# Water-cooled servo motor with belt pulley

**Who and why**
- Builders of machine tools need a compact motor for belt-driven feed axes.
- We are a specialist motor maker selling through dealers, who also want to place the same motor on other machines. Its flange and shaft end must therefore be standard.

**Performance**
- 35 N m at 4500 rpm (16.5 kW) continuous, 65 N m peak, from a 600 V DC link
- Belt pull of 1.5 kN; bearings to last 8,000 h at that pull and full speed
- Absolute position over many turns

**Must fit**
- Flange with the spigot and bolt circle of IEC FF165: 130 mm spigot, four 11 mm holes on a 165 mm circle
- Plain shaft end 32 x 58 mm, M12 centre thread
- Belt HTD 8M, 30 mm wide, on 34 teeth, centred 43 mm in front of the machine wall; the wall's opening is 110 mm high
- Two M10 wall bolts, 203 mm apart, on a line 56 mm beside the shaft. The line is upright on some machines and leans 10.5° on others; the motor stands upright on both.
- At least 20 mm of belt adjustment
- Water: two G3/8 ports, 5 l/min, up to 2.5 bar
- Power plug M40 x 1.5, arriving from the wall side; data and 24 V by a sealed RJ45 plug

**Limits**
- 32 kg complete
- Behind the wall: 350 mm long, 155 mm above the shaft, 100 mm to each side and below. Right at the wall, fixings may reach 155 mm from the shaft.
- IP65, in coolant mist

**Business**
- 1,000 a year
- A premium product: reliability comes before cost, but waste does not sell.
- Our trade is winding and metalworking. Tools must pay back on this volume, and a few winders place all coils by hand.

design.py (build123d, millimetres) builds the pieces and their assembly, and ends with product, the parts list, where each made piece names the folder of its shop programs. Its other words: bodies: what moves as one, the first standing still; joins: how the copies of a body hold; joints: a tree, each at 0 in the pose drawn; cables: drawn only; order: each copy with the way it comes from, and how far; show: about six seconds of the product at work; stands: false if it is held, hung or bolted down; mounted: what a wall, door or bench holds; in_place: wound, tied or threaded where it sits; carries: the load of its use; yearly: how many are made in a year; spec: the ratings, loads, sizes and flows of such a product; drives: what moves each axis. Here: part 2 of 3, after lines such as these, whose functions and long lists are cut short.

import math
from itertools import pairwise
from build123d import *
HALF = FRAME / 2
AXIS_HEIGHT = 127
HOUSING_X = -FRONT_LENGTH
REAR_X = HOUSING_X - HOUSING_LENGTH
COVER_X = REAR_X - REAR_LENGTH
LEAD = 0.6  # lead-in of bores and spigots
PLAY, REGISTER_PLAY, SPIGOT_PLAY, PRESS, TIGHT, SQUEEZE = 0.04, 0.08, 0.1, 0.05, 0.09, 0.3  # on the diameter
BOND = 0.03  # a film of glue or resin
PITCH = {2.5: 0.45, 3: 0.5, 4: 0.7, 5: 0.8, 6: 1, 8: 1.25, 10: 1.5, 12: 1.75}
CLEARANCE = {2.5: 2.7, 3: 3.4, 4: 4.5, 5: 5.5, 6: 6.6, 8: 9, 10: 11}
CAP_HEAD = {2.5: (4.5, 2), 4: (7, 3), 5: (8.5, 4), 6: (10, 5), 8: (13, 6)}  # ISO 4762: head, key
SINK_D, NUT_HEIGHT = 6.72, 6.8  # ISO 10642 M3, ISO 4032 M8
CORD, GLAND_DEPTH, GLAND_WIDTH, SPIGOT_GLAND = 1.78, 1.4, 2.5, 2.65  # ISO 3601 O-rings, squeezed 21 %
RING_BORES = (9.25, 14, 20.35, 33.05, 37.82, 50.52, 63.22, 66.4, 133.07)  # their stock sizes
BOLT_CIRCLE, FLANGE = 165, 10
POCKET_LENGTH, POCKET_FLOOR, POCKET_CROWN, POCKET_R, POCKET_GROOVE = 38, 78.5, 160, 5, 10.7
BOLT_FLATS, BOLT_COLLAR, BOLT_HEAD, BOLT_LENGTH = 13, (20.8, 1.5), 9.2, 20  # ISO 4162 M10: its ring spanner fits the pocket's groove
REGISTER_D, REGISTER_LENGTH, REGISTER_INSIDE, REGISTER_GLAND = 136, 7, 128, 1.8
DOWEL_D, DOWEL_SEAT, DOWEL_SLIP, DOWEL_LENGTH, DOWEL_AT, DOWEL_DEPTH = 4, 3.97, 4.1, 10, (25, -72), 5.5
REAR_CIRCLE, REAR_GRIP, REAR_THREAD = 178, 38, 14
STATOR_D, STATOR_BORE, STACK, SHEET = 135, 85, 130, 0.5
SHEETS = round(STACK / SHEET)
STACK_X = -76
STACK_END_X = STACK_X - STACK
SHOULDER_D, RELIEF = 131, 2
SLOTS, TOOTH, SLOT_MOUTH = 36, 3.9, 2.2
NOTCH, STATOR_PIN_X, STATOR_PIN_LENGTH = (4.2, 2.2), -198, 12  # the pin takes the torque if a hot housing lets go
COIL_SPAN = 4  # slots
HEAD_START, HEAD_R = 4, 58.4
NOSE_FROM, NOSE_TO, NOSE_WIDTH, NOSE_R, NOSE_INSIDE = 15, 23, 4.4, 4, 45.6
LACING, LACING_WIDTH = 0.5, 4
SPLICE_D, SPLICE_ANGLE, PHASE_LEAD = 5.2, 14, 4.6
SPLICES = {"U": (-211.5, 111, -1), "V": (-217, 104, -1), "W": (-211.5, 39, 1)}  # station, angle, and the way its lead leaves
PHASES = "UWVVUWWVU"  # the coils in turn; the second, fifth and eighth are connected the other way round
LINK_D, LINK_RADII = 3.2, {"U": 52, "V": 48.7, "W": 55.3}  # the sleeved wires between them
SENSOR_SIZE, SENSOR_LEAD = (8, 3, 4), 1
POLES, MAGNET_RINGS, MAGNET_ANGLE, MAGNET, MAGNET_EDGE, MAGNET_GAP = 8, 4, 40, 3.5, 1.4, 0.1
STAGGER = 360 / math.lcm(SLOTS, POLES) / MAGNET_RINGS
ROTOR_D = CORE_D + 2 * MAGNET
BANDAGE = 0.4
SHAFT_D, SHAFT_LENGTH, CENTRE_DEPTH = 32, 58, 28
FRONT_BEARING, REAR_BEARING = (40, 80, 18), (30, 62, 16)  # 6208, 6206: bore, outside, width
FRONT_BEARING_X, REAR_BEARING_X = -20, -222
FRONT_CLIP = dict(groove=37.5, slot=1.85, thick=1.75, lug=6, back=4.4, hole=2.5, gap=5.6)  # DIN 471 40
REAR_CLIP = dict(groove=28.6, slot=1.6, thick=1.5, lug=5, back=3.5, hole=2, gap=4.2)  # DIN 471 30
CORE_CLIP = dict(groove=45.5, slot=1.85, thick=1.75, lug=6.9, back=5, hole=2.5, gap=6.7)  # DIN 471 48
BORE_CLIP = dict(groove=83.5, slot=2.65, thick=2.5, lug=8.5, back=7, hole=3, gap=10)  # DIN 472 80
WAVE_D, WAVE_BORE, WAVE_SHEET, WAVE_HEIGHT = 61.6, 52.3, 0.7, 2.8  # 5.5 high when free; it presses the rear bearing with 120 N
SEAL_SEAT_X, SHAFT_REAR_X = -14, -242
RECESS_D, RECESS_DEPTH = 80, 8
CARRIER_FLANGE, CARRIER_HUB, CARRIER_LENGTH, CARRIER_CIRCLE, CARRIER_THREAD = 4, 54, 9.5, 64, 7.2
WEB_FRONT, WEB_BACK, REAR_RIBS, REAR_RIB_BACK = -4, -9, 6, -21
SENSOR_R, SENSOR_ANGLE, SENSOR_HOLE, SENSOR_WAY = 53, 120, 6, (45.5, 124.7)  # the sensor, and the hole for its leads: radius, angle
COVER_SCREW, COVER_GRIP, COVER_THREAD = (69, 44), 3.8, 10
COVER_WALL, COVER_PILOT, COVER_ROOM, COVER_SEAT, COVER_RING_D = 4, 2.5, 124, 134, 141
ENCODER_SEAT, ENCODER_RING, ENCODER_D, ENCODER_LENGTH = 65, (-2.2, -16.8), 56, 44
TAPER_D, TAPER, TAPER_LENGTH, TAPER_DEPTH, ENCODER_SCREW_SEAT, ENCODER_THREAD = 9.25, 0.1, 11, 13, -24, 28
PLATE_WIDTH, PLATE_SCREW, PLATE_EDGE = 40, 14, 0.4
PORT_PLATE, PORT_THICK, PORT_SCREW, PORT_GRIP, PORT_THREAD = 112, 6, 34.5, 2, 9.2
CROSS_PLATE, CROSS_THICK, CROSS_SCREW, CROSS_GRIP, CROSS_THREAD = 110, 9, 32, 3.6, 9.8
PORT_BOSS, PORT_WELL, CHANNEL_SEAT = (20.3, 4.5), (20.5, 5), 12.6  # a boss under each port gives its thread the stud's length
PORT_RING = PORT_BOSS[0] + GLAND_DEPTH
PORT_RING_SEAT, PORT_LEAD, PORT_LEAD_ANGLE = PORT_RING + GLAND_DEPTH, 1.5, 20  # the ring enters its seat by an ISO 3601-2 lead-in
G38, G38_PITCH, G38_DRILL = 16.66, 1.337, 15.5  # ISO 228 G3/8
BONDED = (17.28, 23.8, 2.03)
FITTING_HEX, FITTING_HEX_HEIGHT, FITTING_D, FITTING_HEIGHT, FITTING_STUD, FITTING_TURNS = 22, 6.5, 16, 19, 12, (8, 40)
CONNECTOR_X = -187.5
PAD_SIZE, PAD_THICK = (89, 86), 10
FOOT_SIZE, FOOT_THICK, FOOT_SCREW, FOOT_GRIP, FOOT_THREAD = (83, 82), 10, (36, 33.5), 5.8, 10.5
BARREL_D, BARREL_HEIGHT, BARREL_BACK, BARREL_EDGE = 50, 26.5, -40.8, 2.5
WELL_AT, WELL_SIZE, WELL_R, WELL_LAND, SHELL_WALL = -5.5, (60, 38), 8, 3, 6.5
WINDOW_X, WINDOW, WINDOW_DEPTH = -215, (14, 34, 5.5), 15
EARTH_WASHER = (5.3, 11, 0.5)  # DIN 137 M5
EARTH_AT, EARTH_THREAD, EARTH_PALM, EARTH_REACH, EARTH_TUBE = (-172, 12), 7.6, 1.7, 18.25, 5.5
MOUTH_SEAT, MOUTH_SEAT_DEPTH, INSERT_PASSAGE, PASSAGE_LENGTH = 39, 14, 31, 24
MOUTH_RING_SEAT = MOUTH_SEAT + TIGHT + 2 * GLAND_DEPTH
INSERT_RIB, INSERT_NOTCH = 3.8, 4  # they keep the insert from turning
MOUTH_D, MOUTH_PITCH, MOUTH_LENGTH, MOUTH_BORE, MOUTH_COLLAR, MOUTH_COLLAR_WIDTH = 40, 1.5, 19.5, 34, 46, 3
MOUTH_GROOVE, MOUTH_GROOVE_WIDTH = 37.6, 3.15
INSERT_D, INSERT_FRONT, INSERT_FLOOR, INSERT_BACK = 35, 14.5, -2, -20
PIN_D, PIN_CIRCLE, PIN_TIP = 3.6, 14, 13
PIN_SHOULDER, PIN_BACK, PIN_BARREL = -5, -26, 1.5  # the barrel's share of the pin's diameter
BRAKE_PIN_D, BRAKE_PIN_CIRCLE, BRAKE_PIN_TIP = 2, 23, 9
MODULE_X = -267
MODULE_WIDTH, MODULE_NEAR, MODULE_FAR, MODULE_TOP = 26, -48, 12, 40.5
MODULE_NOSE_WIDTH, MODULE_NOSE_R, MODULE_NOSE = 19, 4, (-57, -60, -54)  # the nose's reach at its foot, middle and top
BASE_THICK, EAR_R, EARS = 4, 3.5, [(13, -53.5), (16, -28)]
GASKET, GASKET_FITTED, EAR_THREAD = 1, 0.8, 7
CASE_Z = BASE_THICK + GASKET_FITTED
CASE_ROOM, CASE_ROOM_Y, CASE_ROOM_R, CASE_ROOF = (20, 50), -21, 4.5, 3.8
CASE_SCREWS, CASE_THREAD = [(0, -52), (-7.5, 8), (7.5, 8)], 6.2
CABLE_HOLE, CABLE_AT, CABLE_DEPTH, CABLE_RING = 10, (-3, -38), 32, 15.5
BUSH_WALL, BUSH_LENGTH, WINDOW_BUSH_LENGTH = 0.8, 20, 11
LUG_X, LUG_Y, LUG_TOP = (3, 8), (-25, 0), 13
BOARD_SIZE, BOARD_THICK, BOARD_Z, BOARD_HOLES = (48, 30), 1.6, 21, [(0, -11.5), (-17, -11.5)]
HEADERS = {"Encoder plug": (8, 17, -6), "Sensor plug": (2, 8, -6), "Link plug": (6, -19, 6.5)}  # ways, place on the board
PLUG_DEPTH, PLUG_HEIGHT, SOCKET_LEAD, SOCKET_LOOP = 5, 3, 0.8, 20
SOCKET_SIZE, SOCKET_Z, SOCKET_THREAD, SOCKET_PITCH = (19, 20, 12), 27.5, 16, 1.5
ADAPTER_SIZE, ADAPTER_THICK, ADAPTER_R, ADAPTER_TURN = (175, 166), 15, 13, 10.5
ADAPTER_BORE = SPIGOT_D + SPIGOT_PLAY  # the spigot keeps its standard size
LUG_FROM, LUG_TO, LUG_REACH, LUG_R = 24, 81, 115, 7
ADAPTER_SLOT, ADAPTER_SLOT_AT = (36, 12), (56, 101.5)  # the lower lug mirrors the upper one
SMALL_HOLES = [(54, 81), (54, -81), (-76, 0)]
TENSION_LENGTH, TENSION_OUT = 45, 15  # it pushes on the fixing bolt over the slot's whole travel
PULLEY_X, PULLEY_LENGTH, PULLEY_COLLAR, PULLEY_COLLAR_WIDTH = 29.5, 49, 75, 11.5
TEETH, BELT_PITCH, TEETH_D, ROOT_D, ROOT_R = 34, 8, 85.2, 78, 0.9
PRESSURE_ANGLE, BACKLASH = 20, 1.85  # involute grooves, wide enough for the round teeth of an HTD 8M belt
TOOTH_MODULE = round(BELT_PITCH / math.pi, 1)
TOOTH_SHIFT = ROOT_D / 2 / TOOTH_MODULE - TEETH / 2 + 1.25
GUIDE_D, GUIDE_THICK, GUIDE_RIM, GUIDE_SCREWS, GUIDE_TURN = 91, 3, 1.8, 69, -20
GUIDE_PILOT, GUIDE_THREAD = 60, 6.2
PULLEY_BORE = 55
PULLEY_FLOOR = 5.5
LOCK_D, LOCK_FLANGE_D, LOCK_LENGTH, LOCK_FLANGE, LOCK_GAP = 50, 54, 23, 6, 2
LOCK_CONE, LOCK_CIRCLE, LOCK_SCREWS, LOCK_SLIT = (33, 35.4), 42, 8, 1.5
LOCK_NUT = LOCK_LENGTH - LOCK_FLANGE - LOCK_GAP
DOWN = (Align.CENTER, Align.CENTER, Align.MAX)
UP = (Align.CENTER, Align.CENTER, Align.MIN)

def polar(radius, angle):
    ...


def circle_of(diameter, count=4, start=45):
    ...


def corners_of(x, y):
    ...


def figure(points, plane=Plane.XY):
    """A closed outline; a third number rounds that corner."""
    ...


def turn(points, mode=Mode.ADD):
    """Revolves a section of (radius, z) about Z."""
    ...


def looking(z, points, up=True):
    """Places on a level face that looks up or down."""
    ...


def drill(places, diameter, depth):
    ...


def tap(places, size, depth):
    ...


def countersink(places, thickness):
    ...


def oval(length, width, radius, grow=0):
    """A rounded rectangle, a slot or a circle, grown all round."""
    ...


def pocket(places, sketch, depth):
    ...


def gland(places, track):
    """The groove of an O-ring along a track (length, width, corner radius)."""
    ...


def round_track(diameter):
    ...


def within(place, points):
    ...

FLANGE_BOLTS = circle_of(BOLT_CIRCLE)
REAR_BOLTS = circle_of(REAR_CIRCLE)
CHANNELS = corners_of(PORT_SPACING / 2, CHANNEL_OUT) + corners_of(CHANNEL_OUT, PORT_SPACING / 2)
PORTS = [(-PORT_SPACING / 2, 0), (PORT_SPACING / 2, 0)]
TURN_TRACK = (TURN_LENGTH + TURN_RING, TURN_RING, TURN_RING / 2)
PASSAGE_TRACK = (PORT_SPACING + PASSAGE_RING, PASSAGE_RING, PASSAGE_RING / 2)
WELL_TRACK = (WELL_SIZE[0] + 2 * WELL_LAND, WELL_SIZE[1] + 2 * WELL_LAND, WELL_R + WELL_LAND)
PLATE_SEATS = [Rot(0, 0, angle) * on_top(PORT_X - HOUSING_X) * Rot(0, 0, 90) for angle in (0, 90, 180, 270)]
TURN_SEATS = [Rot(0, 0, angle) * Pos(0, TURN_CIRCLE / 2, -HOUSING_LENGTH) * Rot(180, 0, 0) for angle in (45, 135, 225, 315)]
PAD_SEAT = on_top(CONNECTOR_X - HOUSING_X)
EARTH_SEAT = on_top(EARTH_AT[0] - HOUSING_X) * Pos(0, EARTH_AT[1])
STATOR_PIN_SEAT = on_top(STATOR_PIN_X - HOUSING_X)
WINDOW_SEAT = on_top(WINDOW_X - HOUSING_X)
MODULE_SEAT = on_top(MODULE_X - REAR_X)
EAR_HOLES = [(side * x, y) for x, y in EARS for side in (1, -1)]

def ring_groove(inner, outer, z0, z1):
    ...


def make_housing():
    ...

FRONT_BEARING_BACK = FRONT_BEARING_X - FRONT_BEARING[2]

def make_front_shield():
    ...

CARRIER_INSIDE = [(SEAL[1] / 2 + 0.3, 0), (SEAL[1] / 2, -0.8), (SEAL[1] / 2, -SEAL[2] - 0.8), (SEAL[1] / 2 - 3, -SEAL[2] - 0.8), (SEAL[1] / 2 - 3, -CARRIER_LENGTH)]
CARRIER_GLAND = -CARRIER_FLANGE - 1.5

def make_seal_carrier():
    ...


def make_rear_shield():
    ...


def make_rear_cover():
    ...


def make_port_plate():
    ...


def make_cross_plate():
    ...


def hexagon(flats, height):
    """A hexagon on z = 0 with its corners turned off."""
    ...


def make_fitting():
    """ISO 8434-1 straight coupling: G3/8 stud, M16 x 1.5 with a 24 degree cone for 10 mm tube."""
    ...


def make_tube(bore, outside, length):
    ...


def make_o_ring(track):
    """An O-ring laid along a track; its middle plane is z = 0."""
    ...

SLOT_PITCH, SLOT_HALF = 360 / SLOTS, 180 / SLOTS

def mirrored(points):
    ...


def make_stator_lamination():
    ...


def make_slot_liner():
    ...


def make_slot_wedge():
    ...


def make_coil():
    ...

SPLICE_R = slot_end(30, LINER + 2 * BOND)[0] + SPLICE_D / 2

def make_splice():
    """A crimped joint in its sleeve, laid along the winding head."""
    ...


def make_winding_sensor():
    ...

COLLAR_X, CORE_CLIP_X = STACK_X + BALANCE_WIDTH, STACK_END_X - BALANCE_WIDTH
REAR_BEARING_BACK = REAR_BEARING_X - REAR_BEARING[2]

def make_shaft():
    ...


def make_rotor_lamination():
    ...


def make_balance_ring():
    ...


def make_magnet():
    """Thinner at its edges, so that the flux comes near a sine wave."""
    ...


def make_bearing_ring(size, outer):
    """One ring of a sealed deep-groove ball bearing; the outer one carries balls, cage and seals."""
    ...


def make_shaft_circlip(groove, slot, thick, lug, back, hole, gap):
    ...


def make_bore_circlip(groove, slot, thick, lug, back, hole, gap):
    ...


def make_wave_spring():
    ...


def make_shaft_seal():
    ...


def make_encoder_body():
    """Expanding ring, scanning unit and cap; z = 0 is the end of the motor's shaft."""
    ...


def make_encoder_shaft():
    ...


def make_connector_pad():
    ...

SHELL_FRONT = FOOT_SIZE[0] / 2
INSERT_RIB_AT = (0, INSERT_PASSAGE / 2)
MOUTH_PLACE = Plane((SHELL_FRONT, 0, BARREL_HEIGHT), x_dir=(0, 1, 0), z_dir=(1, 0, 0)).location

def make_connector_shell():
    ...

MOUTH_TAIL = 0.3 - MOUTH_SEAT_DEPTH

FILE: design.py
MOUTH_FRONT = [(MOUTH_D / 2 - 1, MOUTH_LENGTH), (MOUTH_D / 2, MOUTH_LENGTH - 1), (MOUTH_D / 2, MOUTH_COLLAR_WIDTH),
               (MOUTH_COLLAR / 2 - LEAD, MOUTH_COLLAR_WIDTH), (MOUTH_COLLAR / 2, MOUTH_COLLAR_WIDTH - LEAD), (MOUTH_COLLAR / 2, 0)]
MOUTH_TAIL_R, MOUTH_KNURL = (MOUTH_SEAT + TIGHT) / 2, 6  # the tail is knurled this far from its end
MOUTH_BACK = [(MOUTH_TAIL_R - 0.4, MOUTH_TAIL), (MOUTH_TAIL_R, MOUTH_TAIL + 1.2), (MOUTH_TAIL_R, 0), (MOUTH_COLLAR / 2, 0)]
MOUTH_INSIDE = [(INSERT_D / 2 + 0.3, MOUTH_TAIL), (INSERT_D / 2, MOUTH_TAIL + 0.3), (INSERT_D / 2, INSERT_FRONT), (MOUTH_BORE / 2, INSERT_FRONT), (MOUTH_BORE / 2, MOUTH_LENGTH)]
PINS = circle_of(PIN_CIRCLE, 4, 0)  # W, V, U, earth
BRAKE_PINS = [polar(BRAKE_PIN_CIRCLE / 2, angle) for angle in (135, 225)]


def make_connector_mouth():
    with BuildPart() as mouth:
        turn(MOUTH_FRONT + MOUTH_BACK[-2::-1] + MOUTH_INSIDE)
        ring_groove(MOUTH_GROOVE, MOUTH_COLLAR, MOUTH_COLLAR_WIDTH, MOUTH_COLLAR_WIDTH + MOUTH_GROOVE_WIDTH)
    return mouth.part


def make_contact_insert():
    r, tail = (INSERT_D + TIGHT) / 2, INSERT_PASSAGE / 2 - 0.5
    with BuildPart() as insert:
        turn([(0, INSERT_FLOOR), (r - 1.6, INSERT_FLOOR), (r - 1.6, INSERT_FRONT), (r - 0.3, INSERT_FRONT), (r, INSERT_FRONT - 0.3),
              (r, 1 - MOUTH_SEAT_DEPTH), (r - 1, -MOUTH_SEAT_DEPTH), (tail, -MOUTH_SEAT_DEPTH), (tail, INSERT_BACK), (0, INSERT_BACK)])
        with Locations(Rot(0, 0, -45) * Pos(r - 2.2, 0, INSERT_FLOOR)):
            Box(2, 3, INSERT_FRONT - INSERT_FLOOR, align=UP)  # the key that clocks the plug
        with Locations((*INSERT_RIB_AT, INSERT_BACK)):
            Cylinder(INSERT_RIB / 2, -INSERT_BACK - MOUTH_SEAT_DEPTH + 1, align=UP)
        for points, diameter in ((PINS, PIN_D), (BRAKE_PINS, BRAKE_PIN_D)):
            drill(looking(INSERT_FLOOR, points), diameter, -INSERT_BACK)
            drill(looking(PIN_SHOULDER, points), PIN_BARREL * diameter - TIGHT, -INSERT_BACK)
    return insert.part


def make_contact(diameter, tip, back):
    r = diameter / 2
    with BuildPart() as contact:
        turn([(0, tip), (r, tip, 0.9 * r), (r, PIN_SHOULDER), (PIN_BARREL * r, PIN_SHOULDER), (PIN_BARREL * r, back), (0, back)])
    return contact.part


def make_earth_terminal():
    """DIN 46235 cable lug, 6 mm2 for M5."""
    with BuildPart() as lug:
        with BuildSketch():
            with Locations((4, 0)):
                SlotCenterToCenter(8, 9.5)
            Circle(2.65, mode=Mode.SUBTRACT)
        extrude(amount=EARTH_PALM)
        with BuildSketch(Plane.YZ.offset(EARTH_REACH)):
            with Locations((0, EARTH_TUBE / 2 + 0.1)):
                Circle(EARTH_TUBE / 2)
        extrude(amount=-10)
    return lug.part


# ---------------------------------------------------------------- Sensor module
CASE_HEIGHT = MODULE_TOP - CASE_Z
SOCKET_PLACE = Plane((0, MODULE_FAR, SOCKET_Z), x_dir=(-1, 0, 0), z_dir=(0, 1, 0)).location
BOARD_PLACE = Plane((LUG_X[0], CASE_ROOM_Y, BOARD_Z), x_dir=(0, -1, 0), z_dir=(-1, 0, 0)).location
CASE_WALL = MODULE_FAR - CASE_ROOM_Y - CASE_ROOM[1] / 2


def case_side():
    """The module's case from the side, with its bulging nose."""
    foot, middle, top = MODULE_NOSE
    with BuildSketch(Plane.YZ) as side:
        with BuildLine():
            Polyline((top, MODULE_TOP), (MODULE_FAR, MODULE_TOP), (MODULE_FAR, CASE_Z), (foot, CASE_Z))
            ThreePointArc((foot, CASE_Z), (middle, CASE_Z + CASE_HEIGHT / 2), (top, MODULE_TOP))
        make_face()
    return side.sketch


def make_module_case():
    with BuildPart() as case:
        extrude(case_side().faces(), amount=MODULE_NOSE_WIDTH / 2, both=True)
        fillet(case.edges().filter_by(GeomType.CIRCLE), MODULE_NOSE_R)
        with Locations((0, (MODULE_NEAR + MODULE_FAR) / 2, CASE_Z)):
            Box(MODULE_WIDTH, MODULE_FAR - MODULE_NEAR, CASE_HEIGHT, align=UP)
        for face in (case.faces().sort_by(Axis.X)[k] for k in (0, -1)):
            chamfer(face.edges(), PLATE_EDGE)
        pocket(looking(CASE_Z, [(0, CASE_ROOM_Y)], False), oval(*CASE_ROOM, CASE_ROOM_R), CASE_HEIGHT - CASE_ROOF)
        tap(looking(CASE_Z, CASE_SCREWS, False), 3, CASE_THREAD)
        drill([SOCKET_PLACE], SOCKET_THREAD, CASE_WALL + 3)
    return case.part


def footprint_points():
    """The outline on which the module's case stands."""
    nose, half = MODULE_NOSE_WIDTH / 2, MODULE_WIDTH / 2
    side = [(nose, MODULE_NOSE[0], MODULE_NOSE_R), (nose, MODULE_NEAR), (half, MODULE_NEAR), (half, MODULE_FAR)]
    return side + [(-x, *rest) for x, *rest in side[::-1]]


def base_points():
    (near_x, near_y), (far_x, far_y) = EARS
    half, r = MODULE_WIDTH / 2, EAR_R - 0.5
    side = [(near_x + EAR_R, near_y - EAR_R, r), (near_x + EAR_R, near_y + EAR_R, 1), (half, near_y + 2 * EAR_R, 4), (half, far_y - 2 * EAR_R, 4), (far_x + EAR_R, far_y - EAR_R, r),
            (far_x + EAR_R, far_y + EAR_R, r), (half, far_y + 2 * EAR_R, 4), (half, MODULE_FAR, 1)]
    return side + [(-x, y, radius) for x, y, radius in side[::-1]]


def make_module_base():
    with BuildPart() as base:
        extrude(figure(base_points()).faces(), amount=BASE_THICK, dir=(0, 0, 1))
        with Locations((sum(LUG_X) / 2, sum(LUG_Y) / 2, 0)):
            Box(LUG_X[1] - LUG_X[0], LUG_Y[1] - LUG_Y[0], LUG_TOP, align=UP)
        drill(within(BOARD_PLACE, BOARD_HOLES), 2.5, LUG_X[1] - LUG_X[0])
        drill(looking(BASE_THICK, [CABLE_AT]), CABLE_HOLE, BASE_THICK)
        gland(looking(0, [CABLE_AT], False), round_track(CABLE_RING))
        drill(looking(BASE_THICK, EAR_HOLES), CLEARANCE[3], BASE_THICK)
        countersink(looking(0, CASE_SCREWS, False), BASE_THICK)
    return base.part


def make_module_gasket():
    with BuildPart() as gasket:
        extrude(figure(footprint_points()).faces(), amount=GASKET, dir=(0, 0, 1))
        pocket(looking(GASKET, [(0, CASE_ROOM_Y)]), oval(*CASE_ROOM, CASE_ROOM_R), GASKET)
        drill(looking(GASKET, CASE_SCREWS), CLEARANCE[3], GASKET)
    return gasket.part


def make_grommet(hole, length):
    """A rubber sleeve with a collar, squeezed into a hole (length, width, corner radius) to keep leads off its edges."""
    with BuildPart() as grommet:
        extrude(oval(*hole, BUSH_WALL).faces(), amount=BUSH_WALL)
        extrude(oval(*hole, SQUEEZE / 2).faces(), amount=-length)
        pocket(looking(BUSH_WALL, [(0, 0)]), oval(*hole, -BUSH_WALL), BUSH_WALL + length)
    return grommet.part


def make_interface_board():
    with BuildPart() as board:
        Box(*BOARD_SIZE, BOARD_THICK, align=UP)
        drill(looking(BOARD_THICK, BOARD_HOLES), CLEARANCE[2.5], BOARD_THICK)
    return board.part


def make_plug(ways):
    """A keyed side-entry header of 1 mm pitch with its plug in it; the wires leave toward -Y."""
    with BuildPart() as plug:
        Box(ways + 2, PLUG_DEPTH, PLUG_HEIGHT, align=UP)
        with Locations((0, -PLUG_DEPTH / 2, PLUG_HEIGHT)):
            Box(1, 4, 0.6, align=DOWN, mode=Mode.SUBTRACT)
    return plug.part


def make_link_socket():
    width, height, length = SOCKET_SIZE
    with BuildPart() as socket:
        with BuildSketch():
            RectangleRounded(width, height, 2.5)
        extrude(amount=length)
        Cylinder(SOCKET_THREAD / 2, CASE_WALL - 0.5, align=DOWN)
        with BuildSketch(Plane.XY.offset(length)):
            RectangleRounded(width - 3, height - 3, 1.5)
        extrude(amount=-5, mode=Mode.SUBTRACT)
        with BuildSketch(Plane.XY.offset(length)):  # IEC 60603-7 opening
            Rectangle(11.9, 6.9)
            with Locations((0, -4.5)):
                Rectangle(4.1, 4)
        extrude(amount=-length - 3, mode=Mode.SUBTRACT)
    return socket.part


# ---------------------------------------------------------------- Adapter plate and pulley
ADAPTER_BOLTS = circle_of(BOLT_CIRCLE) + circle_of(BOLT_CIRCLE, start=45 + ADAPTER_TURN)
ADAPTER_SLOTS = [(ADAPTER_SLOT_AT[0], side * ADAPTER_SLOT_AT[1]) for side in (1, -1)]
TENSION_SEATS = [Plane((LUG_FROM, y, ADAPTER_THICK / 2), x_dir=(0, 1, 0), z_dir=(-1, 0, 0)).location for _, y in ADAPTER_SLOTS]
TENSION_DEPTH = ADAPTER_SLOT_AT[0] - ADAPTER_SLOT[0] / 2 - LUG_FROM + 3
ADAPTER_OUTLINE = mirrored([(-ADAPTER_SIZE[0] / 2, ADAPTER_SIZE[1] / 2, ADAPTER_R), (LUG_FROM, ADAPTER_SIZE[1] / 2, LUG_R), (LUG_FROM, LUG_REACH, LUG_R - 2), (LUG_TO, LUG_REACH, LUG_R),
                            (ADAPTER_SIZE[0] / 2, ADAPTER_SIZE[1] / 2, 3 * ADAPTER_R)])


def make_adapter_plate():
    with BuildPart() as plate:
        extrude(figure(ADAPTER_OUTLINE).faces(), amount=ADAPTER_THICK, dir=(0, 0, 1))
        turn([(0, 0), (ADAPTER_BORE / 2 + LEAD, 0), (ADAPTER_BORE / 2, LEAD), (ADAPTER_BORE / 2, ADAPTER_THICK), (0, ADAPTER_THICK)], Mode.SUBTRACT)
        pocket(looking(ADAPTER_THICK, ADAPTER_SLOTS), oval(*ADAPTER_SLOT, ADAPTER_SLOT[1] / 2), ADAPTER_THICK)
        drill(looking(ADAPTER_THICK, ADAPTER_BOLTS), 10, ADAPTER_THICK)
        drill(looking(ADAPTER_THICK, SMALL_HOLES), 6, ADAPTER_THICK)
        drill(TENSION_SEATS, 8, TENSION_DEPTH)
    return plate.part


TEETH_END, LOCK_SEAT_END = PULLEY_LENGTH - GUIDE_THICK, PULLEY_FLOOR + LOCK_NUT + LEAD
PULLEY_FRONT = [((GUIDE_PILOT - PLAY) / 2 - 0.3, PULLEY_LENGTH), ((GUIDE_PILOT - PLAY) / 2, PULLEY_LENGTH - 0.3), ((GUIDE_PILOT - PLAY) / 2, TEETH_END),
                (TEETH_D / 2, TEETH_END), (TEETH_D / 2, PULLEY_COLLAR_WIDTH)]
PULLEY_BACK = [(PULLEY_COLLAR / 2 - LEAD, 0), (PULLEY_COLLAR / 2, LEAD), (PULLEY_COLLAR / 2, PULLEY_COLLAR_WIDTH), (TEETH_D / 2, PULLEY_COLLAR_WIDTH)]
PULLEY_INSIDE = [(PULLEY_BORE / 2 + LEAD, PULLEY_LENGTH), (PULLEY_BORE / 2, PULLEY_LENGTH - LEAD), (PULLEY_BORE / 2, LOCK_SEAT_END), (LOCK_D / 2 + LEAD, LOCK_SEAT_END),
                 (LOCK_D / 2, LOCK_SEAT_END - LEAD), (LOCK_D / 2, PULLEY_FLOOR), ((SHAFT_D + PLAY) / 2, PULLEY_FLOOR), ((SHAFT_D + PLAY) / 2, LEAD)]
PULLEY_MOUTH = (SHAFT_D / 2 + LEAD, 0)
GUIDE_HOLES = circle_of(GUIDE_SCREWS, 2, 0)


def tooth_gap():
    """The gap between two teeth, about the angle of half a pitch."""
    pitch_r, alpha = TEETH * TOOTH_MODULE / 2, math.radians(PRESSURE_ANGLE)
    base_r = pitch_r * math.cos(alpha)
    tooth = (math.pi * TOOTH_MODULE / 2 + 2 * TOOTH_SHIFT * TOOTH_MODULE * math.tan(alpha) - BACKLASH) / (2 * pitch_r)

    def half_tooth(r):
        pressure = math.acos(min(base_r / r, 1))
        return math.degrees(tooth + math.tan(alpha) - alpha - math.tan(pressure) + pressure)

    radii = [base_r + (TEETH_D / 2 + 0.5 - base_r) * k / 2 for k in range(3)]
    pitch = 360 / TEETH
    with BuildSketch() as gap:
        with BuildLine():
            left = ThreePointArc(*[polar(r, half_tooth(r)) for r in radii])
            right = ThreePointArc(*[polar(r, pitch - half_tooth(r)) for r in radii])
            root = ThreePointArc(*[polar(ROOT_D / 2, a) for a in (half_tooth(base_r), pitch / 2, pitch - half_tooth(base_r))])
            Line(root @ 0, left @ 0)
            Line(root @ 1, right @ 0)
            Line(left @ 1, right @ 1)
        make_face()
        fillet(gap.vertices().sort_by_distance((0, 0, 0))[:2], ROOT_R)
    return gap.sketch


def make_pulley():
    with BuildPart() as pulley:
        turn(PULLEY_FRONT + PULLEY_BACK[-2::-1] + [PULLEY_MOUTH] + PULLEY_INSIDE[::-1])
        with BuildSketch(Plane.XY.offset(PULLEY_COLLAR_WIDTH)):
            with PolarLocations(0, TEETH, -180 / TEETH):
                add(tooth_gap())
        extrude(amount=TEETH_END - PULLEY_COLLAR_WIDTH, mode=Mode.SUBTRACT)
        tap(looking(TEETH_END, GUIDE_HOLES), 3, GUIDE_THREAD)
    return pulley.part


GUIDE_OUTSIDE = [(TEETH_D / 2, 0), (GUIDE_D / 2, GUIDE_THICK - GUIDE_RIM), (GUIDE_D / 2, GUIDE_THICK)]
GUIDE_INSIDE = [(GUIDE_PILOT / 2 + LEAD, 0), (GUIDE_PILOT / 2, LEAD), (GUIDE_PILOT / 2, GUIDE_THICK)]


def make_guide_flange():
    with BuildPart() as flange:
        turn(GUIDE_OUTSIDE + GUIDE_INSIDE[::-1])
        countersink(looking(GUIDE_THICK, GUIDE_HOLES), GUIDE_THICK)
    return flange.part


LOCK_HOLES = circle_of(LOCK_CIRCLE, LOCK_SCREWS, 180 / LOCK_SCREWS)


def make_locking_ring(outer):
    """The two slit cones of the locking set, which its screws draw into each other."""
    small, large = LOCK_CONE[0] / 2, LOCK_CONE[1] / 2
    neck, rim, bore = LOCK_LENGTH - LOCK_FLANGE, (LOCK_D + TIGHT) / 2, (SHAFT_D - TIGHT) / 2
    with BuildPart() as ring:
        if outer:
            turn([(small, 0), (rim - LEAD, 0), (rim, LEAD), (rim, LOCK_NUT), (large, LOCK_NUT)])
            drill(looking(LOCK_NUT, LOCK_HOLES), 5, LOCK_NUT)
        else:
            turn([(bore, 0), (small, 0), (large, LOCK_NUT), (large, neck), (LOCK_FLANGE_D / 2, neck), (LOCK_FLANGE_D / 2, LOCK_LENGTH), (bore, LOCK_LENGTH)])
            drill(looking(LOCK_LENGTH, LOCK_HOLES), CLEARANCE[5], LOCK_FLANGE)
        Box(PULLEY_BORE, LOCK_SLIT, LOCK_LENGTH, align=(Align.MIN, Align.CENTER, Align.MIN), mode=Mode.SUBTRACT)
    return ring.part


# ---------------------------------------------------------------- Standard fasteners
def shank(size, length):
    point = min(0.12 * size, 0.6)
    return [(size / 2, point - length), (size / 2 - point, -length), (0, -length)]


def key_socket(z, flats, depth):
    with BuildSketch(Plane.XY.offset(z)) as key:
        RegularPolygon(flats / 2, 6, major_radius=False)
    extrude(key.sketch.faces(), amount=-depth, mode=Mode.SUBTRACT)


def make_cap_screw(size, length):
    head, key = CAP_HEAD[size]
    with BuildPart() as screw:
        turn([(0, size), (head / 2 - 0.1 * size, size), (head / 2, 0.9 * size), (head / 2, 0), (size / 2, 0), *shank(size, length)])
        key_socket(size, key, 0.55 * size)
    return screw.part


def make_sunk_screw(length):
    with BuildPart() as screw:
        turn([(0, 0), (SINK_D / 2, 0), (1.5, 1.5 - SINK_D / 2), *shank(3, length)])
        key_socket(0, 2, 1.3)
    return screw.part


def make_button_screw(length):
    with BuildPart() as screw:
        turn([(0, 1.65), (1.3, 1.65), (2.85, 0.9, 0.8), (2.85, 0), (1.5, 0), *shank(3, length)])
        key_socket(1.65, 2, 1)
    return screw.part


def make_flange_bolt():
    with BuildPart() as bolt:
        add(hexagon(BOLT_FLATS, BOLT_HEAD))
        rim, edge = BOLT_COLLAR[0] / 2, BOLT_COLLAR[1]
        turn([(0, 2 * edge), (BOLT_FLATS / 2 - 0.5, 2 * edge), (rim, edge), (rim, 0), (5, 0), *shank(10, BOLT_LENGTH)])
    return bolt.part


def make_tension_screw():
    with BuildPart() as screw:
        turn([(0, 0), (4, 0), *shank(8, TENSION_LENGTH)])
        key_socket(0, 4, 5)
    return screw.part


def make_lock_nut():
    with BuildPart() as nut:
        add(hexagon(13, NUT_HEIGHT))
        drill(looking(NUT_HEIGHT, [(0, 0)]), 8, NUT_HEIGHT)
    return nut.part


def make_dowel(length):
    r = DOWEL_D / 2
    with BuildPart() as dowel:
        turn([(0, 0), (r - 0.4, 0), (r, 0.4), (r, length - 0.4), (r - 0.4, length), (0, length)])
    return dowel.part


# ---------------------------------------------------------------- Places in the motor
def at(x, angle=0):
    """A place on the motor's axis at station x, turned about it."""
    return Plane((x, 0, AXIS_HEIGHT), x_dir=(0, 1, 0), z_dir=(1, 0, 0)).location * Rot(0, 0, angle)


HOUSING, REAR = at(HOUSING_X), at(REAR_X)
PAD = HOUSING * PAD_SEAT
SHELL = PAD * Pos(0, 0, PAD_THICK)
MOUTH = SHELL * MOUTH_PLACE
MODULE = REAR * MODULE_SEAT
BOARD = MODULE * BOARD_PLACE
ADAPTER = at(0, -ADAPTER_TURN)
PULLEY = at(PULLEY_X, GUIDE_TURN)
LOCK = PULLEY * Pos(0, 0, PULLEY_FLOOR)
PORT_SEAT, *CROSS_SEATS = [HOUSING * seat for seat in PLATE_SEATS]
MIDDLE_X = STACK_X - STACK / 2
LACING_X = STACK / 2 + HEAD_START + NOSE_FROM  # from the middle of the stack
SUNK = Pos(0, 0, -GLAND_DEPTH / 2)  # an O-ring in a face
FLIP = Rot(180, 0, 0)
TRACKS = {
    "Register ring": round_track(REGISTER_D - GLAND_DEPTH), "Carrier ring": round_track(CARRIER_HUB - GLAND_DEPTH), "Cover ring": round_track(COVER_RING_D),
    "Channel ring": round_track(CHANNEL_SEAT - CORD), "Turn ring": TURN_TRACK, "Passage ring": PASSAGE_TRACK, "Port ring": round_track(PORT_RING),
    "Pad ring": WELL_TRACK, "Mouth ring": round_track(MOUTH_GROOVE + CORD), "Module ring": round_track(CABLE_RING), "Shell ring": round_track(MOUTH_RING_SEAT - GLAND_DEPTH),
}


def each(places, piece):
    return [place * piece for place in places]


if __name__ == "__main__":
    ring = {name: make_o_ring(track) for name, track in TRACKS.items()}
    plug = {name: BOARD * Pos(x, y, BOARD_THICK) * Rot(0, 0, -90 * (name == "Link plug")) * make_plug(ways) for name, (ways, x, y) in HEADERS.items()}
    sheets = [at(STACK_X - k * SHEET) for k in range(SHEETS)]
    slots = [at(MIDDLE_X, SLOT_PITCH * k) for k in range(SLOTS)]
    poles = [at(STACK_X - (k + 0.5) * STACK / MAGNET_RINGS, 360 * pole / POLES + (k - 1.5) * STAGGER) for k in range(MAGNET_RINGS) for pole in range(POLES)]
    m4x10 = make_cap_screw(4, 10)
    assembly = Compound(children=[
        HOUSING * make_housing(),  # Housing-1
        at(0) * make_front_shield(),  # Front shield-1
        REAR * make_rear_shield(),  # Rear shield-1
        at(COVER_X) * make_rear_cover(),  # Rear cover-1
        *each([at(HOUSING_X - REGISTER_GLAND - SPIGOT_GLAND / 2), at(REAR_X + REGISTER_GLAND + SPIGOT_GLAND / 2)], ring["Register ring"]),  # Register ring
        at(COVER_X) * SUNK * ring["Cover ring"],  # Cover ring-1
        *each([HOUSING * Pos(*DOWEL_AT, -DOWEL_LENGTH / 2), REAR * Pos(*DOWEL_AT, -DOWEL_LENGTH / 2)], make_dowel(DOWEL_LENGTH)),  # Dowel
        HOUSING * STATOR_PIN_SEAT * FLIP * make_dowel(STATOR_PIN_LENGTH),  # Stator pin-1
        *each(within(at(-FLANGE - POCKET_LENGTH), FLANGE_BOLTS), make_cap_screw(8, 25)),  # Front screw
        *each(within(at(REAR_X - REAR_GRIP) * FLIP, REAR_BOLTS), make_cap_screw(6, 50)),  # Rear screw
        *each(within(at(COVER_X - COVER_GRIP) * FLIP, corners_of(*COVER_SCREW)), make_cap_screw(4, 12)),  # Cover screw
        PORT_SEAT * make_port_plate(),  # Port plate-1
        *each(CROSS_SEATS, make_cross_plate()),  # Cross plate
        *each(within(PORT_SEAT * Pos(0, 0, PORT_GRIP), corners_of(PORT_SCREW, PLATE_SCREW)), m4x10),  # Port screw
        *each([p for seat in CROSS_SEATS for p in within(seat * Pos(0, 0, CROSS_GRIP), corners_of(CROSS_SCREW, PLATE_SCREW))], make_cap_screw(5, 12)),  # Plate screw
        *each(within(PORT_SEAT * Pos(0, 0, PORT_THICK), PORTS), make_tube(*BONDED)),  # Bonded seal
        *each([PORT_SEAT * Pos(*port, PORT_THICK + BONDED[2]) * Rot(0, 0, angle) for port, angle in zip(PORTS, FITTING_TURNS)], make_fitting()),  # Coolant fitting
        *each(within(PORT_SEAT * Pos(0, 0, -PORT_LEAD - GLAND_WIDTH / 2), PORTS), ring["Port ring"]),  # Port ring
        *each([seat * FLIP * SUNK for seat in CROSS_SEATS], ring["Passage ring"]),  # Passage ring
        *each(within(HOUSING * SUNK, CHANNELS), ring["Channel ring"]),  # Channel ring
        *each([HOUSING * seat * SUNK for seat in TURN_SEATS], ring["Turn ring"]),  # Turn ring
        *each(sheets, make_stator_lamination()),  # Stator lamination
        *each(slots, make_slot_liner()),  # Slot liner
        *each(slots, make_slot_wedge()),  # Slot wedge
        *each(slots, make_coil()),  # Coil
        *each([at(MIDDLE_X + LACING_X), at(MIDDLE_X - LACING_X - LACING_WIDTH)], make_tube(2 * HEAD_R + 0.1, 2 * (HEAD_R + LACING), LACING_WIDTH)),  # Lacing
        *each([at(x, angle) for x, angle, _ in SPLICES.values()], make_splice()),  # Splice
        at(MIDDLE_X - LACING_X - SENSOR_SIZE[2], SENSOR_ANGLE) * Pos(SENSOR_R, NOSE_WIDTH / 2 + BOND) * make_winding_sensor(),  # Winding sensor-1
        at(0) * make_shaft(),  # Shaft-1
        *each(sheets, make_rotor_lamination()),  # Rotor lamination

        *each([at(COLLAR_X), at(STACK_END_X)], make_balance_ring()),  # Balance ring
        *each(poles, make_magnet()),  # Magnet
        at(STACK_END_X) * make_tube(ROTOR_D, ROTOR_D + 2 * BANDAGE, STACK),  # Bandage-1
        at(FRONT_BEARING_X) * make_bearing_ring(FRONT_BEARING, True),  # Front bearing outer-1
        at(FRONT_BEARING_X) * make_bearing_ring(FRONT_BEARING, False),  # Front bearing inner-1
        at(REAR_BEARING_X) * make_bearing_ring(REAR_BEARING, True),  # Rear bearing outer-1
        at(REAR_BEARING_X) * make_bearing_ring(REAR_BEARING, False),  # Rear bearing inner-1
        at(FRONT_BEARING_X) * make_shaft_circlip(**FRONT_CLIP),  # Front circlip-1
        at(REAR_BEARING_BACK - REAR_CLIP["thick"]) * make_shaft_circlip(**REAR_CLIP),  # Rear circlip-1
        at(CORE_CLIP_X - CORE_CLIP["thick"], 90) * make_shaft_circlip(**CORE_CLIP),  # Core circlip-1
        at(FRONT_BEARING_BACK - BORE_CLIP["thick"]) * make_bore_circlip(**BORE_CLIP),  # Bore circlip-1
        at(REAR_BEARING_BACK - WAVE_HEIGHT) * make_wave_spring(),  # Wave spring-1
        at(CARRIER_FLANGE - RECESS_DEPTH) * make_seal_carrier(),  # Seal carrier-1
        at(CARRIER_FLANGE - RECESS_DEPTH + CARRIER_GLAND - SPIGOT_GLAND / 2) * ring["Carrier ring"],  # Carrier ring-1
        at(CARRIER_FLANGE - RECESS_DEPTH + CARRIER_INSIDE[1][1]) * make_shaft_seal(),  # Shaft seal-1
        *each(within(at(CARRIER_FLANGE - RECESS_DEPTH), circle_of(CARRIER_CIRCLE)), m4x10),  # Carrier screw
        at(SHAFT_REAR_X) * make_encoder_body(),  # Encoder body-1
        at(SHAFT_REAR_X) * make_encoder_shaft(),  # Encoder shaft-1
        at(SHAFT_REAR_X + ENCODER_SCREW_SEAT) * FLIP * make_cap_screw(5, 50),  # Encoder screw-1
        PAD * make_connector_pad(),  # Connector pad-1
        *each([PAD * Pos(WELL_AT, 0) * FLIP * SUNK, SHELL * Pos(WELL_AT, 0) * SUNK], ring["Pad ring"]),  # Pad ring
        SHELL * make_connector_shell(),  # Connector shell-1
        *each(within(SHELL * Pos(0, 0, FOOT_GRIP), corners_of(*FOOT_SCREW)), make_cap_screw(4, 25)),  # Connector screw
        MOUTH * make_connector_mouth(),  # Connector mouth-1
        MOUTH * Pos(0, 0, MOUTH_COLLAR_WIDTH + MOUTH_GROOVE_WIDTH - CORD / 2) * ring["Mouth ring"],  # Mouth ring-1
        MOUTH * Pos(0, 0, -GLAND_WIDTH / 2) * ring["Shell ring"],  # Shell ring-1
        MOUTH * make_contact_insert(),  # Contact insert-1
        *each(within(MOUTH, PINS), make_contact(PIN_D, PIN_TIP, PIN_BACK)),  # Power contact
        *each(within(MOUTH, BRAKE_PINS), make_contact(BRAKE_PIN_D, BRAKE_PIN_TIP, INSERT_BACK)),  # Brake contact
        HOUSING * EARTH_SEAT * Rot(0, 0, 180) * make_earth_terminal(),  # Earth terminal-1
        HOUSING * EARTH_SEAT * Pos(0, 0, EARTH_PALM) * make_tube(*EARTH_WASHER),  # Earth washer-1
        HOUSING * EARTH_SEAT * Pos(0, 0, EARTH_PALM + EARTH_WASHER[2]) * make_cap_screw(5, 8),  # Earth screw-1
        HOUSING * WINDOW_SEAT * make_grommet(WINDOW, WINDOW_BUSH_LENGTH),  # Window grommet-1
        REAR * Pos(*polar(*SENSOR_WAY), WEB_BACK) * FLIP * make_grommet(round_track(SENSOR_HOLE), WEB_FRONT - WEB_BACK + 1),  # Web grommet-1
        MODULE * make_module_base(),  # Module base-1
        MODULE * Pos(*CABLE_AT) * FLIP * SUNK * ring["Module ring"],  # Module ring-1
        MODULE * Pos(0, 0, BASE_THICK) * make_module_gasket(),  # Module gasket-1
        MODULE * Pos(*CABLE_AT, BASE_THICK) * make_grommet(round_track(CABLE_HOLE), BUSH_LENGTH),  # Module grommet-1
        MODULE * make_module_case(),  # Module case-1
        *each([MODULE * place for place in looking(0, CASE_SCREWS, False)], make_sunk_screw(10)),  # Case screw
        *each(within(MODULE * Pos(0, 0, BASE_THICK), EAR_HOLES), make_button_screw(10)),  # Module screw
        BOARD * make_interface_board(),  # Interface board-1
        *each(within(BOARD * Pos(0, 0, BOARD_THICK), BOARD_HOLES), make_cap_screw(2.5, 6)),  # Board screw
        plug["Encoder plug"],  # Encoder plug-1
        plug["Sensor plug"],  # Sensor plug-1
        plug["Link plug"],  # Link plug-1
        MODULE * SOCKET_PLACE * make_link_socket(),  # Link socket-1
        ADAPTER * make_adapter_plate(),  # Adapter plate-1
        *each(within(at(-FLANGE) * FLIP, FLANGE_BOLTS), make_flange_bolt()),  # Flange bolt
        *each([ADAPTER * seat * Pos(0, 0, TENSION_OUT) for seat in TENSION_SEATS], make_tension_screw()),  # Tension screw
        *each([ADAPTER * seat for seat in TENSION_SEATS], make_lock_nut()),  # Lock nut
        PULLEY * make_pulley(),  # Pulley-1
        PULLEY * Pos(0, 0, TEETH_END) * make_guide_flange(),  # Guide flange-1
        *each(within(PULLEY * Pos(0, 0, PULLEY_LENGTH), GUIDE_HOLES), make_sunk_screw(8)),  # Guide screw
        LOCK * make_locking_ring(True),  # Locking ring outer-1
        LOCK * make_locking_ring(False),  # Locking ring inner-1
        *each(within(LOCK * Pos(0, 0, LOCK_LENGTH), LOCK_HOLES), make_cap_screw(5, 20)),  # Locking screw
    ])


# ---------------------------------------------------------------- The product
def copies(name, count=1, first=1):
    return [f"{name}-{k}" for k in range(first, first + count)]


def made(material, finish, **more):
    return {"material": material, "finish": finish, **more}


def bought(name, material, finish, **more):
    return {"bought": name, "material": material, "finish": finish, **more}


def screw(name, finish="blackened steel"):
    return {"bought": name, "finish": finish}


def thread(male, d, pitch, start, end):
    return {"male": male, "d": d, "pitch": pitch, "from": list(start), "to": list(end)}


def o_ring(name):
    length, width, radius = TRACKS[name]
    bore = (2 * (length + width - 4 * radius)) / math.pi + 2 * radius - CORD
    stock = min(RING_BORES, key=lambda size: abs(size - bore))
    return bought(f"O-ring {stock} x {CORD} FKM" + (", laid in an oval groove" if length != width else ""), "rubber FKM", "black rubber")


def put(names, way, travel, **more):
    return {"put": [names] if isinstance(names, str) else names, "from": [round(v, 4) for v in way], "travel": travel, **more}


def way_of(place):
    return tuple(Plane(place).z_dir)


def spot(x, y, z, heading):
    """A point of a lead, with z measured from the motor's axis."""
    return ["frame", [x, y, AXIS_HEIGHT + z], list(heading)]


def round_about(x, radius, angle, sense):
    """A point of a lead that runs round the axis."""
    return spot(x, *polar(radius, angle), (0, *polar(1, angle + 90 * sense)))


def phase_lead(phase, pin, colour):
    """From its splice round the head into the window, up into the shell and forward to its contact."""
    x, start, sense = SPLICES[phase]
    angles = [start] if sense < 0 else [start + SPLICE_ANGLE, 180 - SPLICES["U"][1]]
    pin_y, rise = PINS[pin]
    level, bend = HALF + PAD_THICK + BARREL_HEIGHT + rise, 15
    return {"d": PHASE_LEAD, "finish": colour, "through": [
        *[round_about(x, SPLICE_R, angle, sense) for angle in angles], spot(x, pin_y, HALF - 2, SKY), spot(x, pin_y, level - bend, SKY),
        spot(x + bend, pin_y, level, AHEAD), spot(CONTACT_X, pin_y, level, AHEAD)]}


def phase_coils(phase):
    """The coils of a phase in series, from the one under its splice round to the star point."""
    _, start, sense = SPLICES[phase]
    first = round(start / SLOT_PITCH) + COIL_SPAN // 2
    return [k for k in range(first, first - sense * SLOTS, -sense) if PHASES[k % len(PHASES)] == phase]


def link(first, last, radius):
    """The winding wire in a glass sleeve, from one coil's nose to another's."""
    sense, x = 1 if last > first else -1, MIDDLE_X - STACK / 2 - HEAD_START - NOSE_TO - LINK_D / 2
    return {"d": LINK_D, "finish": "#d9b44a plastic", "through": [round_about(x, radius, SLOT_PITCH * k, sense) for k in range(first, last + sense, sense)]}


def sensor_lead(side, colour):
    """One core from the winding sensor: inside the links, through the web, once round the encoder for slack, and up to its plug."""
    x, y, z = plug_mouth("Sensor plug")
    apart, start = 0.7 * side * SENSOR_LEAD, MIDDLE_X - LACING_X - SENSOR_SIZE[2]
    radius, angle = SENSOR_WAY[0], SENSOR_WAY[1] - 0.75 * side
    return {"d": SENSOR_LEAD, "finish": colour, "through": [
        spot(start, *polar(SENSOR_R - SENSOR_SIZE[0] / 2, angle), (0, *polar(-1, angle))), *[spot(at_x, *polar(radius, angle), BACK) for at_x in (start - 4, REAR_X + REAR_RIB_BACK)],
        *[round_about(RISER_X + 4 + apart, ENCODER_D / 2 + 6, along, -1) for along in range(90, -181, -45)],
        *[spot(RISER_X + apart, RISER_Y + 2.5, rise, SKY) for rise in (45, HALF + BASE_THICK)], spot(x + apart, y - apart, z, SKY)]}


def encoder_cable():
    """Half a turn round the encoder gives the slack to lift the module and open it."""
    x, radius = SHAFT_REAR_X - 34, ENCODER_D / 2
    return {"d": 4.5, "finish": "grey plastic", "through": [
        spot(x, *polar(radius, 20), (0, *polar(1, 5))), *[round_about(x, radius + 20, angle, -1) for angle in range(-20, -156, -45)],
        *[spot(RISER_X, RISER_Y - 1.5, rise, SKY) for rise in (40, HALF - 10)], spot(*plug_mouth("Encoder plug", 1), SKY)]}


def socket_lead(core, colour):
    """One of six cores from the board to the link socket, folded so that the case lifts off the base."""
    x, y, z = plug_mouth("Link plug")
    z, bend, fold = z + core - 2.5, 3 * SOCKET_LEAD, y - SOCKET_LOOP
    return {"d": SOCKET_LEAD, "finish": f"{colour} plastic", "through": [
        spot(x, y, z, FAR), spot(x - bend, y + bend, z, BACK), spot(x - 2 * bend, y, z, NEAR), spot(x - 1.5 * bend, fold, z, NEAR), spot(x - 2.5 * bend, fold - bend, z, BACK),
        spot(x - 3.5 * bend, fold, z, FAR), spot(x - 2.7 * bend, MODULE_FAR - CASE_WALL + 0.5, z, FAR)]}


def plug_mouth(name, back=0):
    _, x, y = HEADERS[name]
    place = BOARD * Pos(x, y, BOARD_THICK + PLUG_HEIGHT / 2 + back) * Rot(0, 0, -90 * (name == "Link plug")) * Pos(0, -PLUG_DEPTH / 2)
    return place.position.X, place.position.Y, place.position.Z - AXIS_HEIGHT


AHEAD, BACK, SKY, FLOOR, FAR, NEAR = (1, 0, 0), (-1, 0, 0), (0, 0, 1), (0, 0, -1), (0, 1, 0), (0, -1, 0)
CONTACT_X = CONNECTOR_X + SHELL_FRONT + PIN_BACK
EARTH_X, EARTH_LEVEL = EARTH_AT[0] - EARTH_REACH, HALF + PAD_THICK + BARREL_HEIGHT - PIN_CIRCLE / 2
RISER_X, RISER_Y = MODULE_X + CABLE_AT[0], CABLE_AT[1]
PAINT = "#4b4a43 paint"
ENCODER = "absolute multiturn encoder 2048 periods, EnDat, 5 V, taper shaft 9.25, expanding ring 65"
INSERT = "M40 power contact insert, 4 x 70 A 630 V and 2 x 30 A, with crimp pins"
LOCKING_SET = f"locking set {SHAFT_D} x {LOCK_D}, two slit cones, {LOCK_SCREWS} x M5, 400 N m"
STATOR_SHEETS, ROTOR_SHEETS, MAGNETS = copies("Stator lamination", SHEETS), copies("Rotor lamination", SHEETS), copies("Magnet", POLES * MAGNET_RINGS)
COILS, LINERS, WEDGES = copies("Coil", SLOTS), copies("Slot liner", SLOTS), copies("Slot wedge", SLOTS)
FRONT_SCREW_WAYS = [(0, *polar(40, angle)) for angle in (45, 135, 225, 315)]
MADE = {
    "Housing": made("aluminium 6063-T6", PAINT),
    "Front shield": made("aluminium A356", PAINT),
    "Rear shield": made("aluminium A356", PAINT),
    "Rear cover": made("aluminium A356", PAINT),
    "Seal carrier": made("aluminium 6061-T6", "aluminium"),
    "Port plate": made("aluminium 6061-T6", PAINT),
    "Cross plate": made("aluminium 6061-T6", PAINT),
    "Stator lamination": made("electrical steel M400-50A", "grey steel"),
    "Slot liner": made("PET", "white plastic"),
    "Slot wedge": made("phenolic laminate", "#b98a3c plastic"),
    "Shaft": made("steel C45", "bright steel"),
    "Rotor lamination": made("electrical steel M400-50A", "grey steel"),
    "Balance ring": made("brass C360", "brass"),
    "Connector pad": made("aluminium 6061-T6", PAINT),
    "Connector shell": made("aluminium A356", PAINT),
    "Connector mouth": made("brass C360", "nickel"),
    "Module base": made("aluminium 6061-T6", PAINT),
    "Module case": made("aluminium 6061-T6", PAINT),
    "Module gasket": made("rubber NBR", "black rubber"),
    "Interface board": made("FR4", "green plastic"),
    "Adapter plate": made("steel C45", "#57524a steel", threads=[thread(False, 8, PITCH[8], seat.position, (seat * Pos(0, 0, 3 - TENSION_DEPTH)).position) for seat in TENSION_SEATS]),
    "Pulley": made("steel C45", "zinc steel"),
    "Guide flange": made("steel C45", "zinc steel"),
}

product = {
    "name": "Water-cooled synchronous servo motor, 35 N m at 4500 rpm, with adapter plate and belt pulley",
    "yearly": 1000,
    "pieces": {
        **{name: {"folder": name.lower().replace(" ", "_"), **piece} for name, piece in MADE.items()},
        **{name: o_ring(name) for name in TRACKS},
        "Coil": bought("enamelled copper wire 0.9, class F, wound as 4 turns of 6 wires", "copper", "copper", grams=55),  # the wire is bought, and the maker winds it
        "Lacing": bought("glass lacing tape 4 x 0.5", "fabric", "#e6dcb4 plastic", grams=2),
        "Splice": bought("crimp splice 6 mm2 in a glass sleeve", "copper", "#d9b44a plastic", grams=2),
        "Winding sensor": bought("KTY84-130 temperature sensor, sleeved", "plastic", "white plastic", grams=1),
        "Magnet": bought("neodymium arc magnet N38UH, 27 x 32.4 x 3.5", "neodymium", "nickel", grams=19),
        "Bandage": bought("glass banding tape 0.2 in resin, wound in two layers", "fabric", "#c9bf86 plastic", grams=26),
        "Front bearing outer": bought("ball bearing 6208-2RZ, 40 x 80 x 18", "bearing steel 100Cr6", "bright steel", grams=260),
        "Front bearing inner": bought("ball bearing 6208-2RZ, 40 x 80 x 18", "bearing steel 100Cr6", "bright steel", grams=110),
        "Rear bearing outer": bought("ball bearing 6206-2RZ, 30 x 62 x 16", "bearing steel 100Cr6", "bright steel", grams=140),
        "Rear bearing inner": bought("ball bearing 6206-2RZ, 30 x 62 x 16", "bearing steel 100Cr6", "bright steel", grams=60),
        "Front circlip": bought("shaft circlip DIN 471 40 x 1.75, groove 37.5 x 1.85", "spring steel", "blackened spring steel", grams=6),
        "Rear circlip": bought("shaft circlip DIN 471 30 x 1.5, groove 28.6 x 1.6", "spring steel", "blackened spring steel", grams=3.3),
        "Core circlip": bought("shaft circlip DIN 471 48 x 1.75, groove 45.5 x 1.85", "spring steel", "blackened spring steel", grams=7.9),
        "Bore circlip": bought("bore circlip DIN 472 80 x 2.5, groove 83.5 x 2.65", "spring steel", "blackened spring steel", grams=24),
        "Wave spring": bought("wave spring washer for bearing 6206, 61.6 x 52.3 x 0.7, 120 N", "spring steel", "bright steel", grams=4.6),
        "Shaft seal": bought("rotary shaft seal 35 x 47 x 7, type AS, FKM", "rubber FKM", "black rubber", grams=12),
        "Encoder body": bought(ENCODER, "aluminium", "aluminium", grams=225),
        "Encoder shaft": bought(ENCODER, "steel", "bright steel", grams=25),
        "Bonded seal": bought("bonded seal G 3/8, 17.28 x 23.8 x 2.03, nitrile, 400 bar", "zinc steel", "zinc steel", grams=2.4),
        "Coolant fitting": bought("straight tube coupling ISO 8434-1, 10 L, G3/8", "steel", "zinc steel", grams=35, threads=[thread(True, G38, G38_PITCH, (0, 0, 0), (0, 0, -FITTING_STUD))]),
        "Contact insert": bought(INSERT, "PA6-GF30 V0", "#2f86b8 plastic", grams=18),
        "Power contact": bought(INSERT, "brass", "gold", grams=5),
        "Brake contact": bought(INSERT, "brass", "gold", grams=1.4),
        "Earth terminal": bought("compression cable lug DIN 46235, 6 mm2 for M5", "copper, tinned", "tin", grams=2.2),
        **{name: bought(f"JST SH header and plug, {ways} ways, 1 A", "PA6", "white plastic", grams=0.3) for name, (ways, _, _) in HEADERS.items()},
        "Module grommet": bought("silicone sleeve grommet for a 10 mm hole, 20 long", "silicone", "black rubber", grams=0.7),
        "Web grommet": bought("silicone sleeve grommet for a 6 mm hole, 6 long", "silicone", "black rubber", grams=0.15),
        "Window grommet": bought("silicone sleeve grommet for a 28 mm hole, 11 long, pushed into an oblong window", "silicone", "black rubber", grams=1.1),
        "Link socket": bought("sealed RJ45 panel socket with two 24 V contacts, M16 x 1.5, IP67", "zinc", "#8d8a7c paint", grams=22,
                              threads=[thread(True, SOCKET_THREAD, SOCKET_PITCH, (0, 0, 0), (0, 0, 0.5 - CASE_WALL))]),
        "Locking ring outer": bought(LOCKING_SET, "steel", "bright steel", grams=150, threads=[thread(False, 5, PITCH[5], (*p, LOCK_NUT), (*p, 0)) for p in LOCK_HOLES]),
        "Locking ring inner": bought(LOCKING_SET, "steel", "bright steel", grams=85),
        "Dowel": {"bought": "ISO2338 4x10"},
        "Stator pin": {"bought": "ISO2338 4x12"},
        "Earth washer": screw("DIN137 M5", "zinc steel"),
        "Front screw": screw("ISO4762 M8x25", PAINT),
        "Rear screw": screw("ISO4762 M6x50"),
        "Cover screw": screw("ISO4762 M4x12", PAINT),
        "Port screw": screw("ISO4762 M4x10", PAINT),
        "Plate screw": screw("ISO4762 M5x12", PAINT),
        "Carrier screw": screw("ISO4762 M4x10", "zinc steel"),
        "Encoder screw": screw("ISO4762 M5x50"),
        "Connector screw": screw("ISO4762 M4x25", PAINT),
        "Earth screw": screw("ISO4762 M5x8", "zinc steel"),
        "Case screw": screw("ISO10642 M3x10", "zinc steel"),
        "Module screw": screw("ISO7380 M3x10", PAINT),
        "Board screw": screw("ISO4762 M2.5x6", "zinc steel"),
        "Flange bolt": bought("hexagon flange bolt ISO 4162 M10 x 20, 13 across flats, class 8.8", "steel", "blackened steel", grams=23,
                              threads=[thread(True, 10, PITCH[10], (0, 0, 0), (0, 0, -BOLT_LENGTH))]),
        "Tension screw": screw(f"ISO4026 M8x{TENSION_LENGTH}"),
        "Lock nut": screw("ISO4032 M8", "brass"),
        "Guide screw": screw("ISO10642 M3x8", "zinc steel"),
        "Locking screw": screw("ISO4762 M5x20"),
    },
    "bodies": {
        "frame": ["Housing-1"],
        "rotor": ["Shaft-1", *ROTOR_SHEETS, *MAGNETS, *copies("Balance ring", 2), "Bandage-1", "Front bearing inner-1", "Rear bearing inner-1", "Front circlip-1", "Rear circlip-1", "Core circlip-1",
                  "Encoder shaft-1", "Encoder screw-1", "Pulley-1", "Guide flange-1", *copies("Guide screw", 2), "Locking ring outer-1", "Locking ring inner-1", *copies("Locking screw", LOCK_SCREWS)],
    },
    "joins": [
        # The sheets are bonded by their varnish; the stator is shrunk in and the rotor core pressed on
        *[[a, b, "glue"] for stack in (STATOR_SHEETS, ROTOR_SHEETS) for a, b in pairwise(stack)],
        *[[sheet, "Housing-1", "press"] for sheet in STATOR_SHEETS[:-math.ceil(RELIEF / SHEET)]],
        *[[sheet, "Shaft-1", "press"] for sheet in ROTOR_SHEETS + copies("Balance ring", 2)],
        # The impregnating resin bonds each of these to all that it touches; one neighbour is named
        *[[liner, STATOR_SHEETS[SHEETS // 2], "glue"] for liner in LINERS],
        *[[wedge, COILS[k - COIL_SPAN // 2], "glue"] for k, wedge in enumerate(WEDGES)],
        *[[coil, LINERS[(k + COIL_SPAN // 2) % SLOTS], "glue"] for k, coil in enumerate(COILS)],
        *[[lacing, "Coil-1", "glue"] for lacing in copies("Lacing", 2)],
        *[[splice, COILS[phase_coils(phase)[0]], "glue"] for splice, phase in zip(copies("Splice", 3), SPLICES)],
        ["Winding sensor-1", COILS[round(SENSOR_ANGLE / SLOT_PITCH)], "glue"],
        # Each magnet is glued to all the sheets under it, and the bandage to all magnets
        *[[magnet, ROTOR_SHEETS[round((k // POLES + 0.5) * SHEETS / MAGNET_RINGS)], "glue"] for k, magnet in enumerate(MAGNETS)],
        ["Bandage-1", "Magnet-1", "glue"],
        ["Front bearing inner-1", "Shaft-1", "press"],
        ["Rear bearing inner-1", "Shaft-1", "press"],
        ["Shaft seal-1", "Seal carrier-1", "press"],
        ["Front circlip-1", "Shaft-1", "snap"],
        ["Rear circlip-1", "Shaft-1", "snap"],
        ["Core circlip-1", "Shaft-1", "snap"],
        ["Bore circlip-1", "Front shield-1", "snap"],
        *[[dowel, "Housing-1", "press"] for dowel in [*copies("Dowel", 2), "Stator pin-1"]],
        ["Connector mouth-1", "Connector shell-1", "press"],
        ["Contact insert-1", "Connector mouth-1", "press"],
        *[[contact, "Contact insert-1", "press"] for contact in copies("Power contact", 4) + copies("Brake contact", 2)],
        ["Module grommet-1", "Module base-1", "press"],
        ["Web grommet-1", "Rear shield-1", "press"],
        ["Window grommet-1", "Housing-1", "press"],
        ["Encoder shaft-1", "Shaft-1", "press"],  # a taper that its screw draws in
        # All screws but those of the locking set, the earth and the belt's setting get threadlocker; the ones that turn are listed
        ["Encoder screw-1", "Shaft-1", "glue"],
        *[[guide_screw, "Pulley-1", "glue"] for guide_screw in copies("Guide screw", 2)],
        *[[f"{name}-1", "Interface board-1", "solder"] for name in HEADERS],
        # These three are clamps: screws and cones spread the rings against their seats, and let them go again
        ["Encoder body-1", "Rear shield-1", "press"],
        ["Locking ring inner-1", "Shaft-1", "press"],
        ["Locking ring outer-1", "Pulley-1", "press"],
    ],
    "joints": [{"name": "shaft", "type": "hinge", "on": "frame", "moves": "rotor", "at": [0, 0, AXIS_HEIGHT], "axis": [1, 0, 0]}],
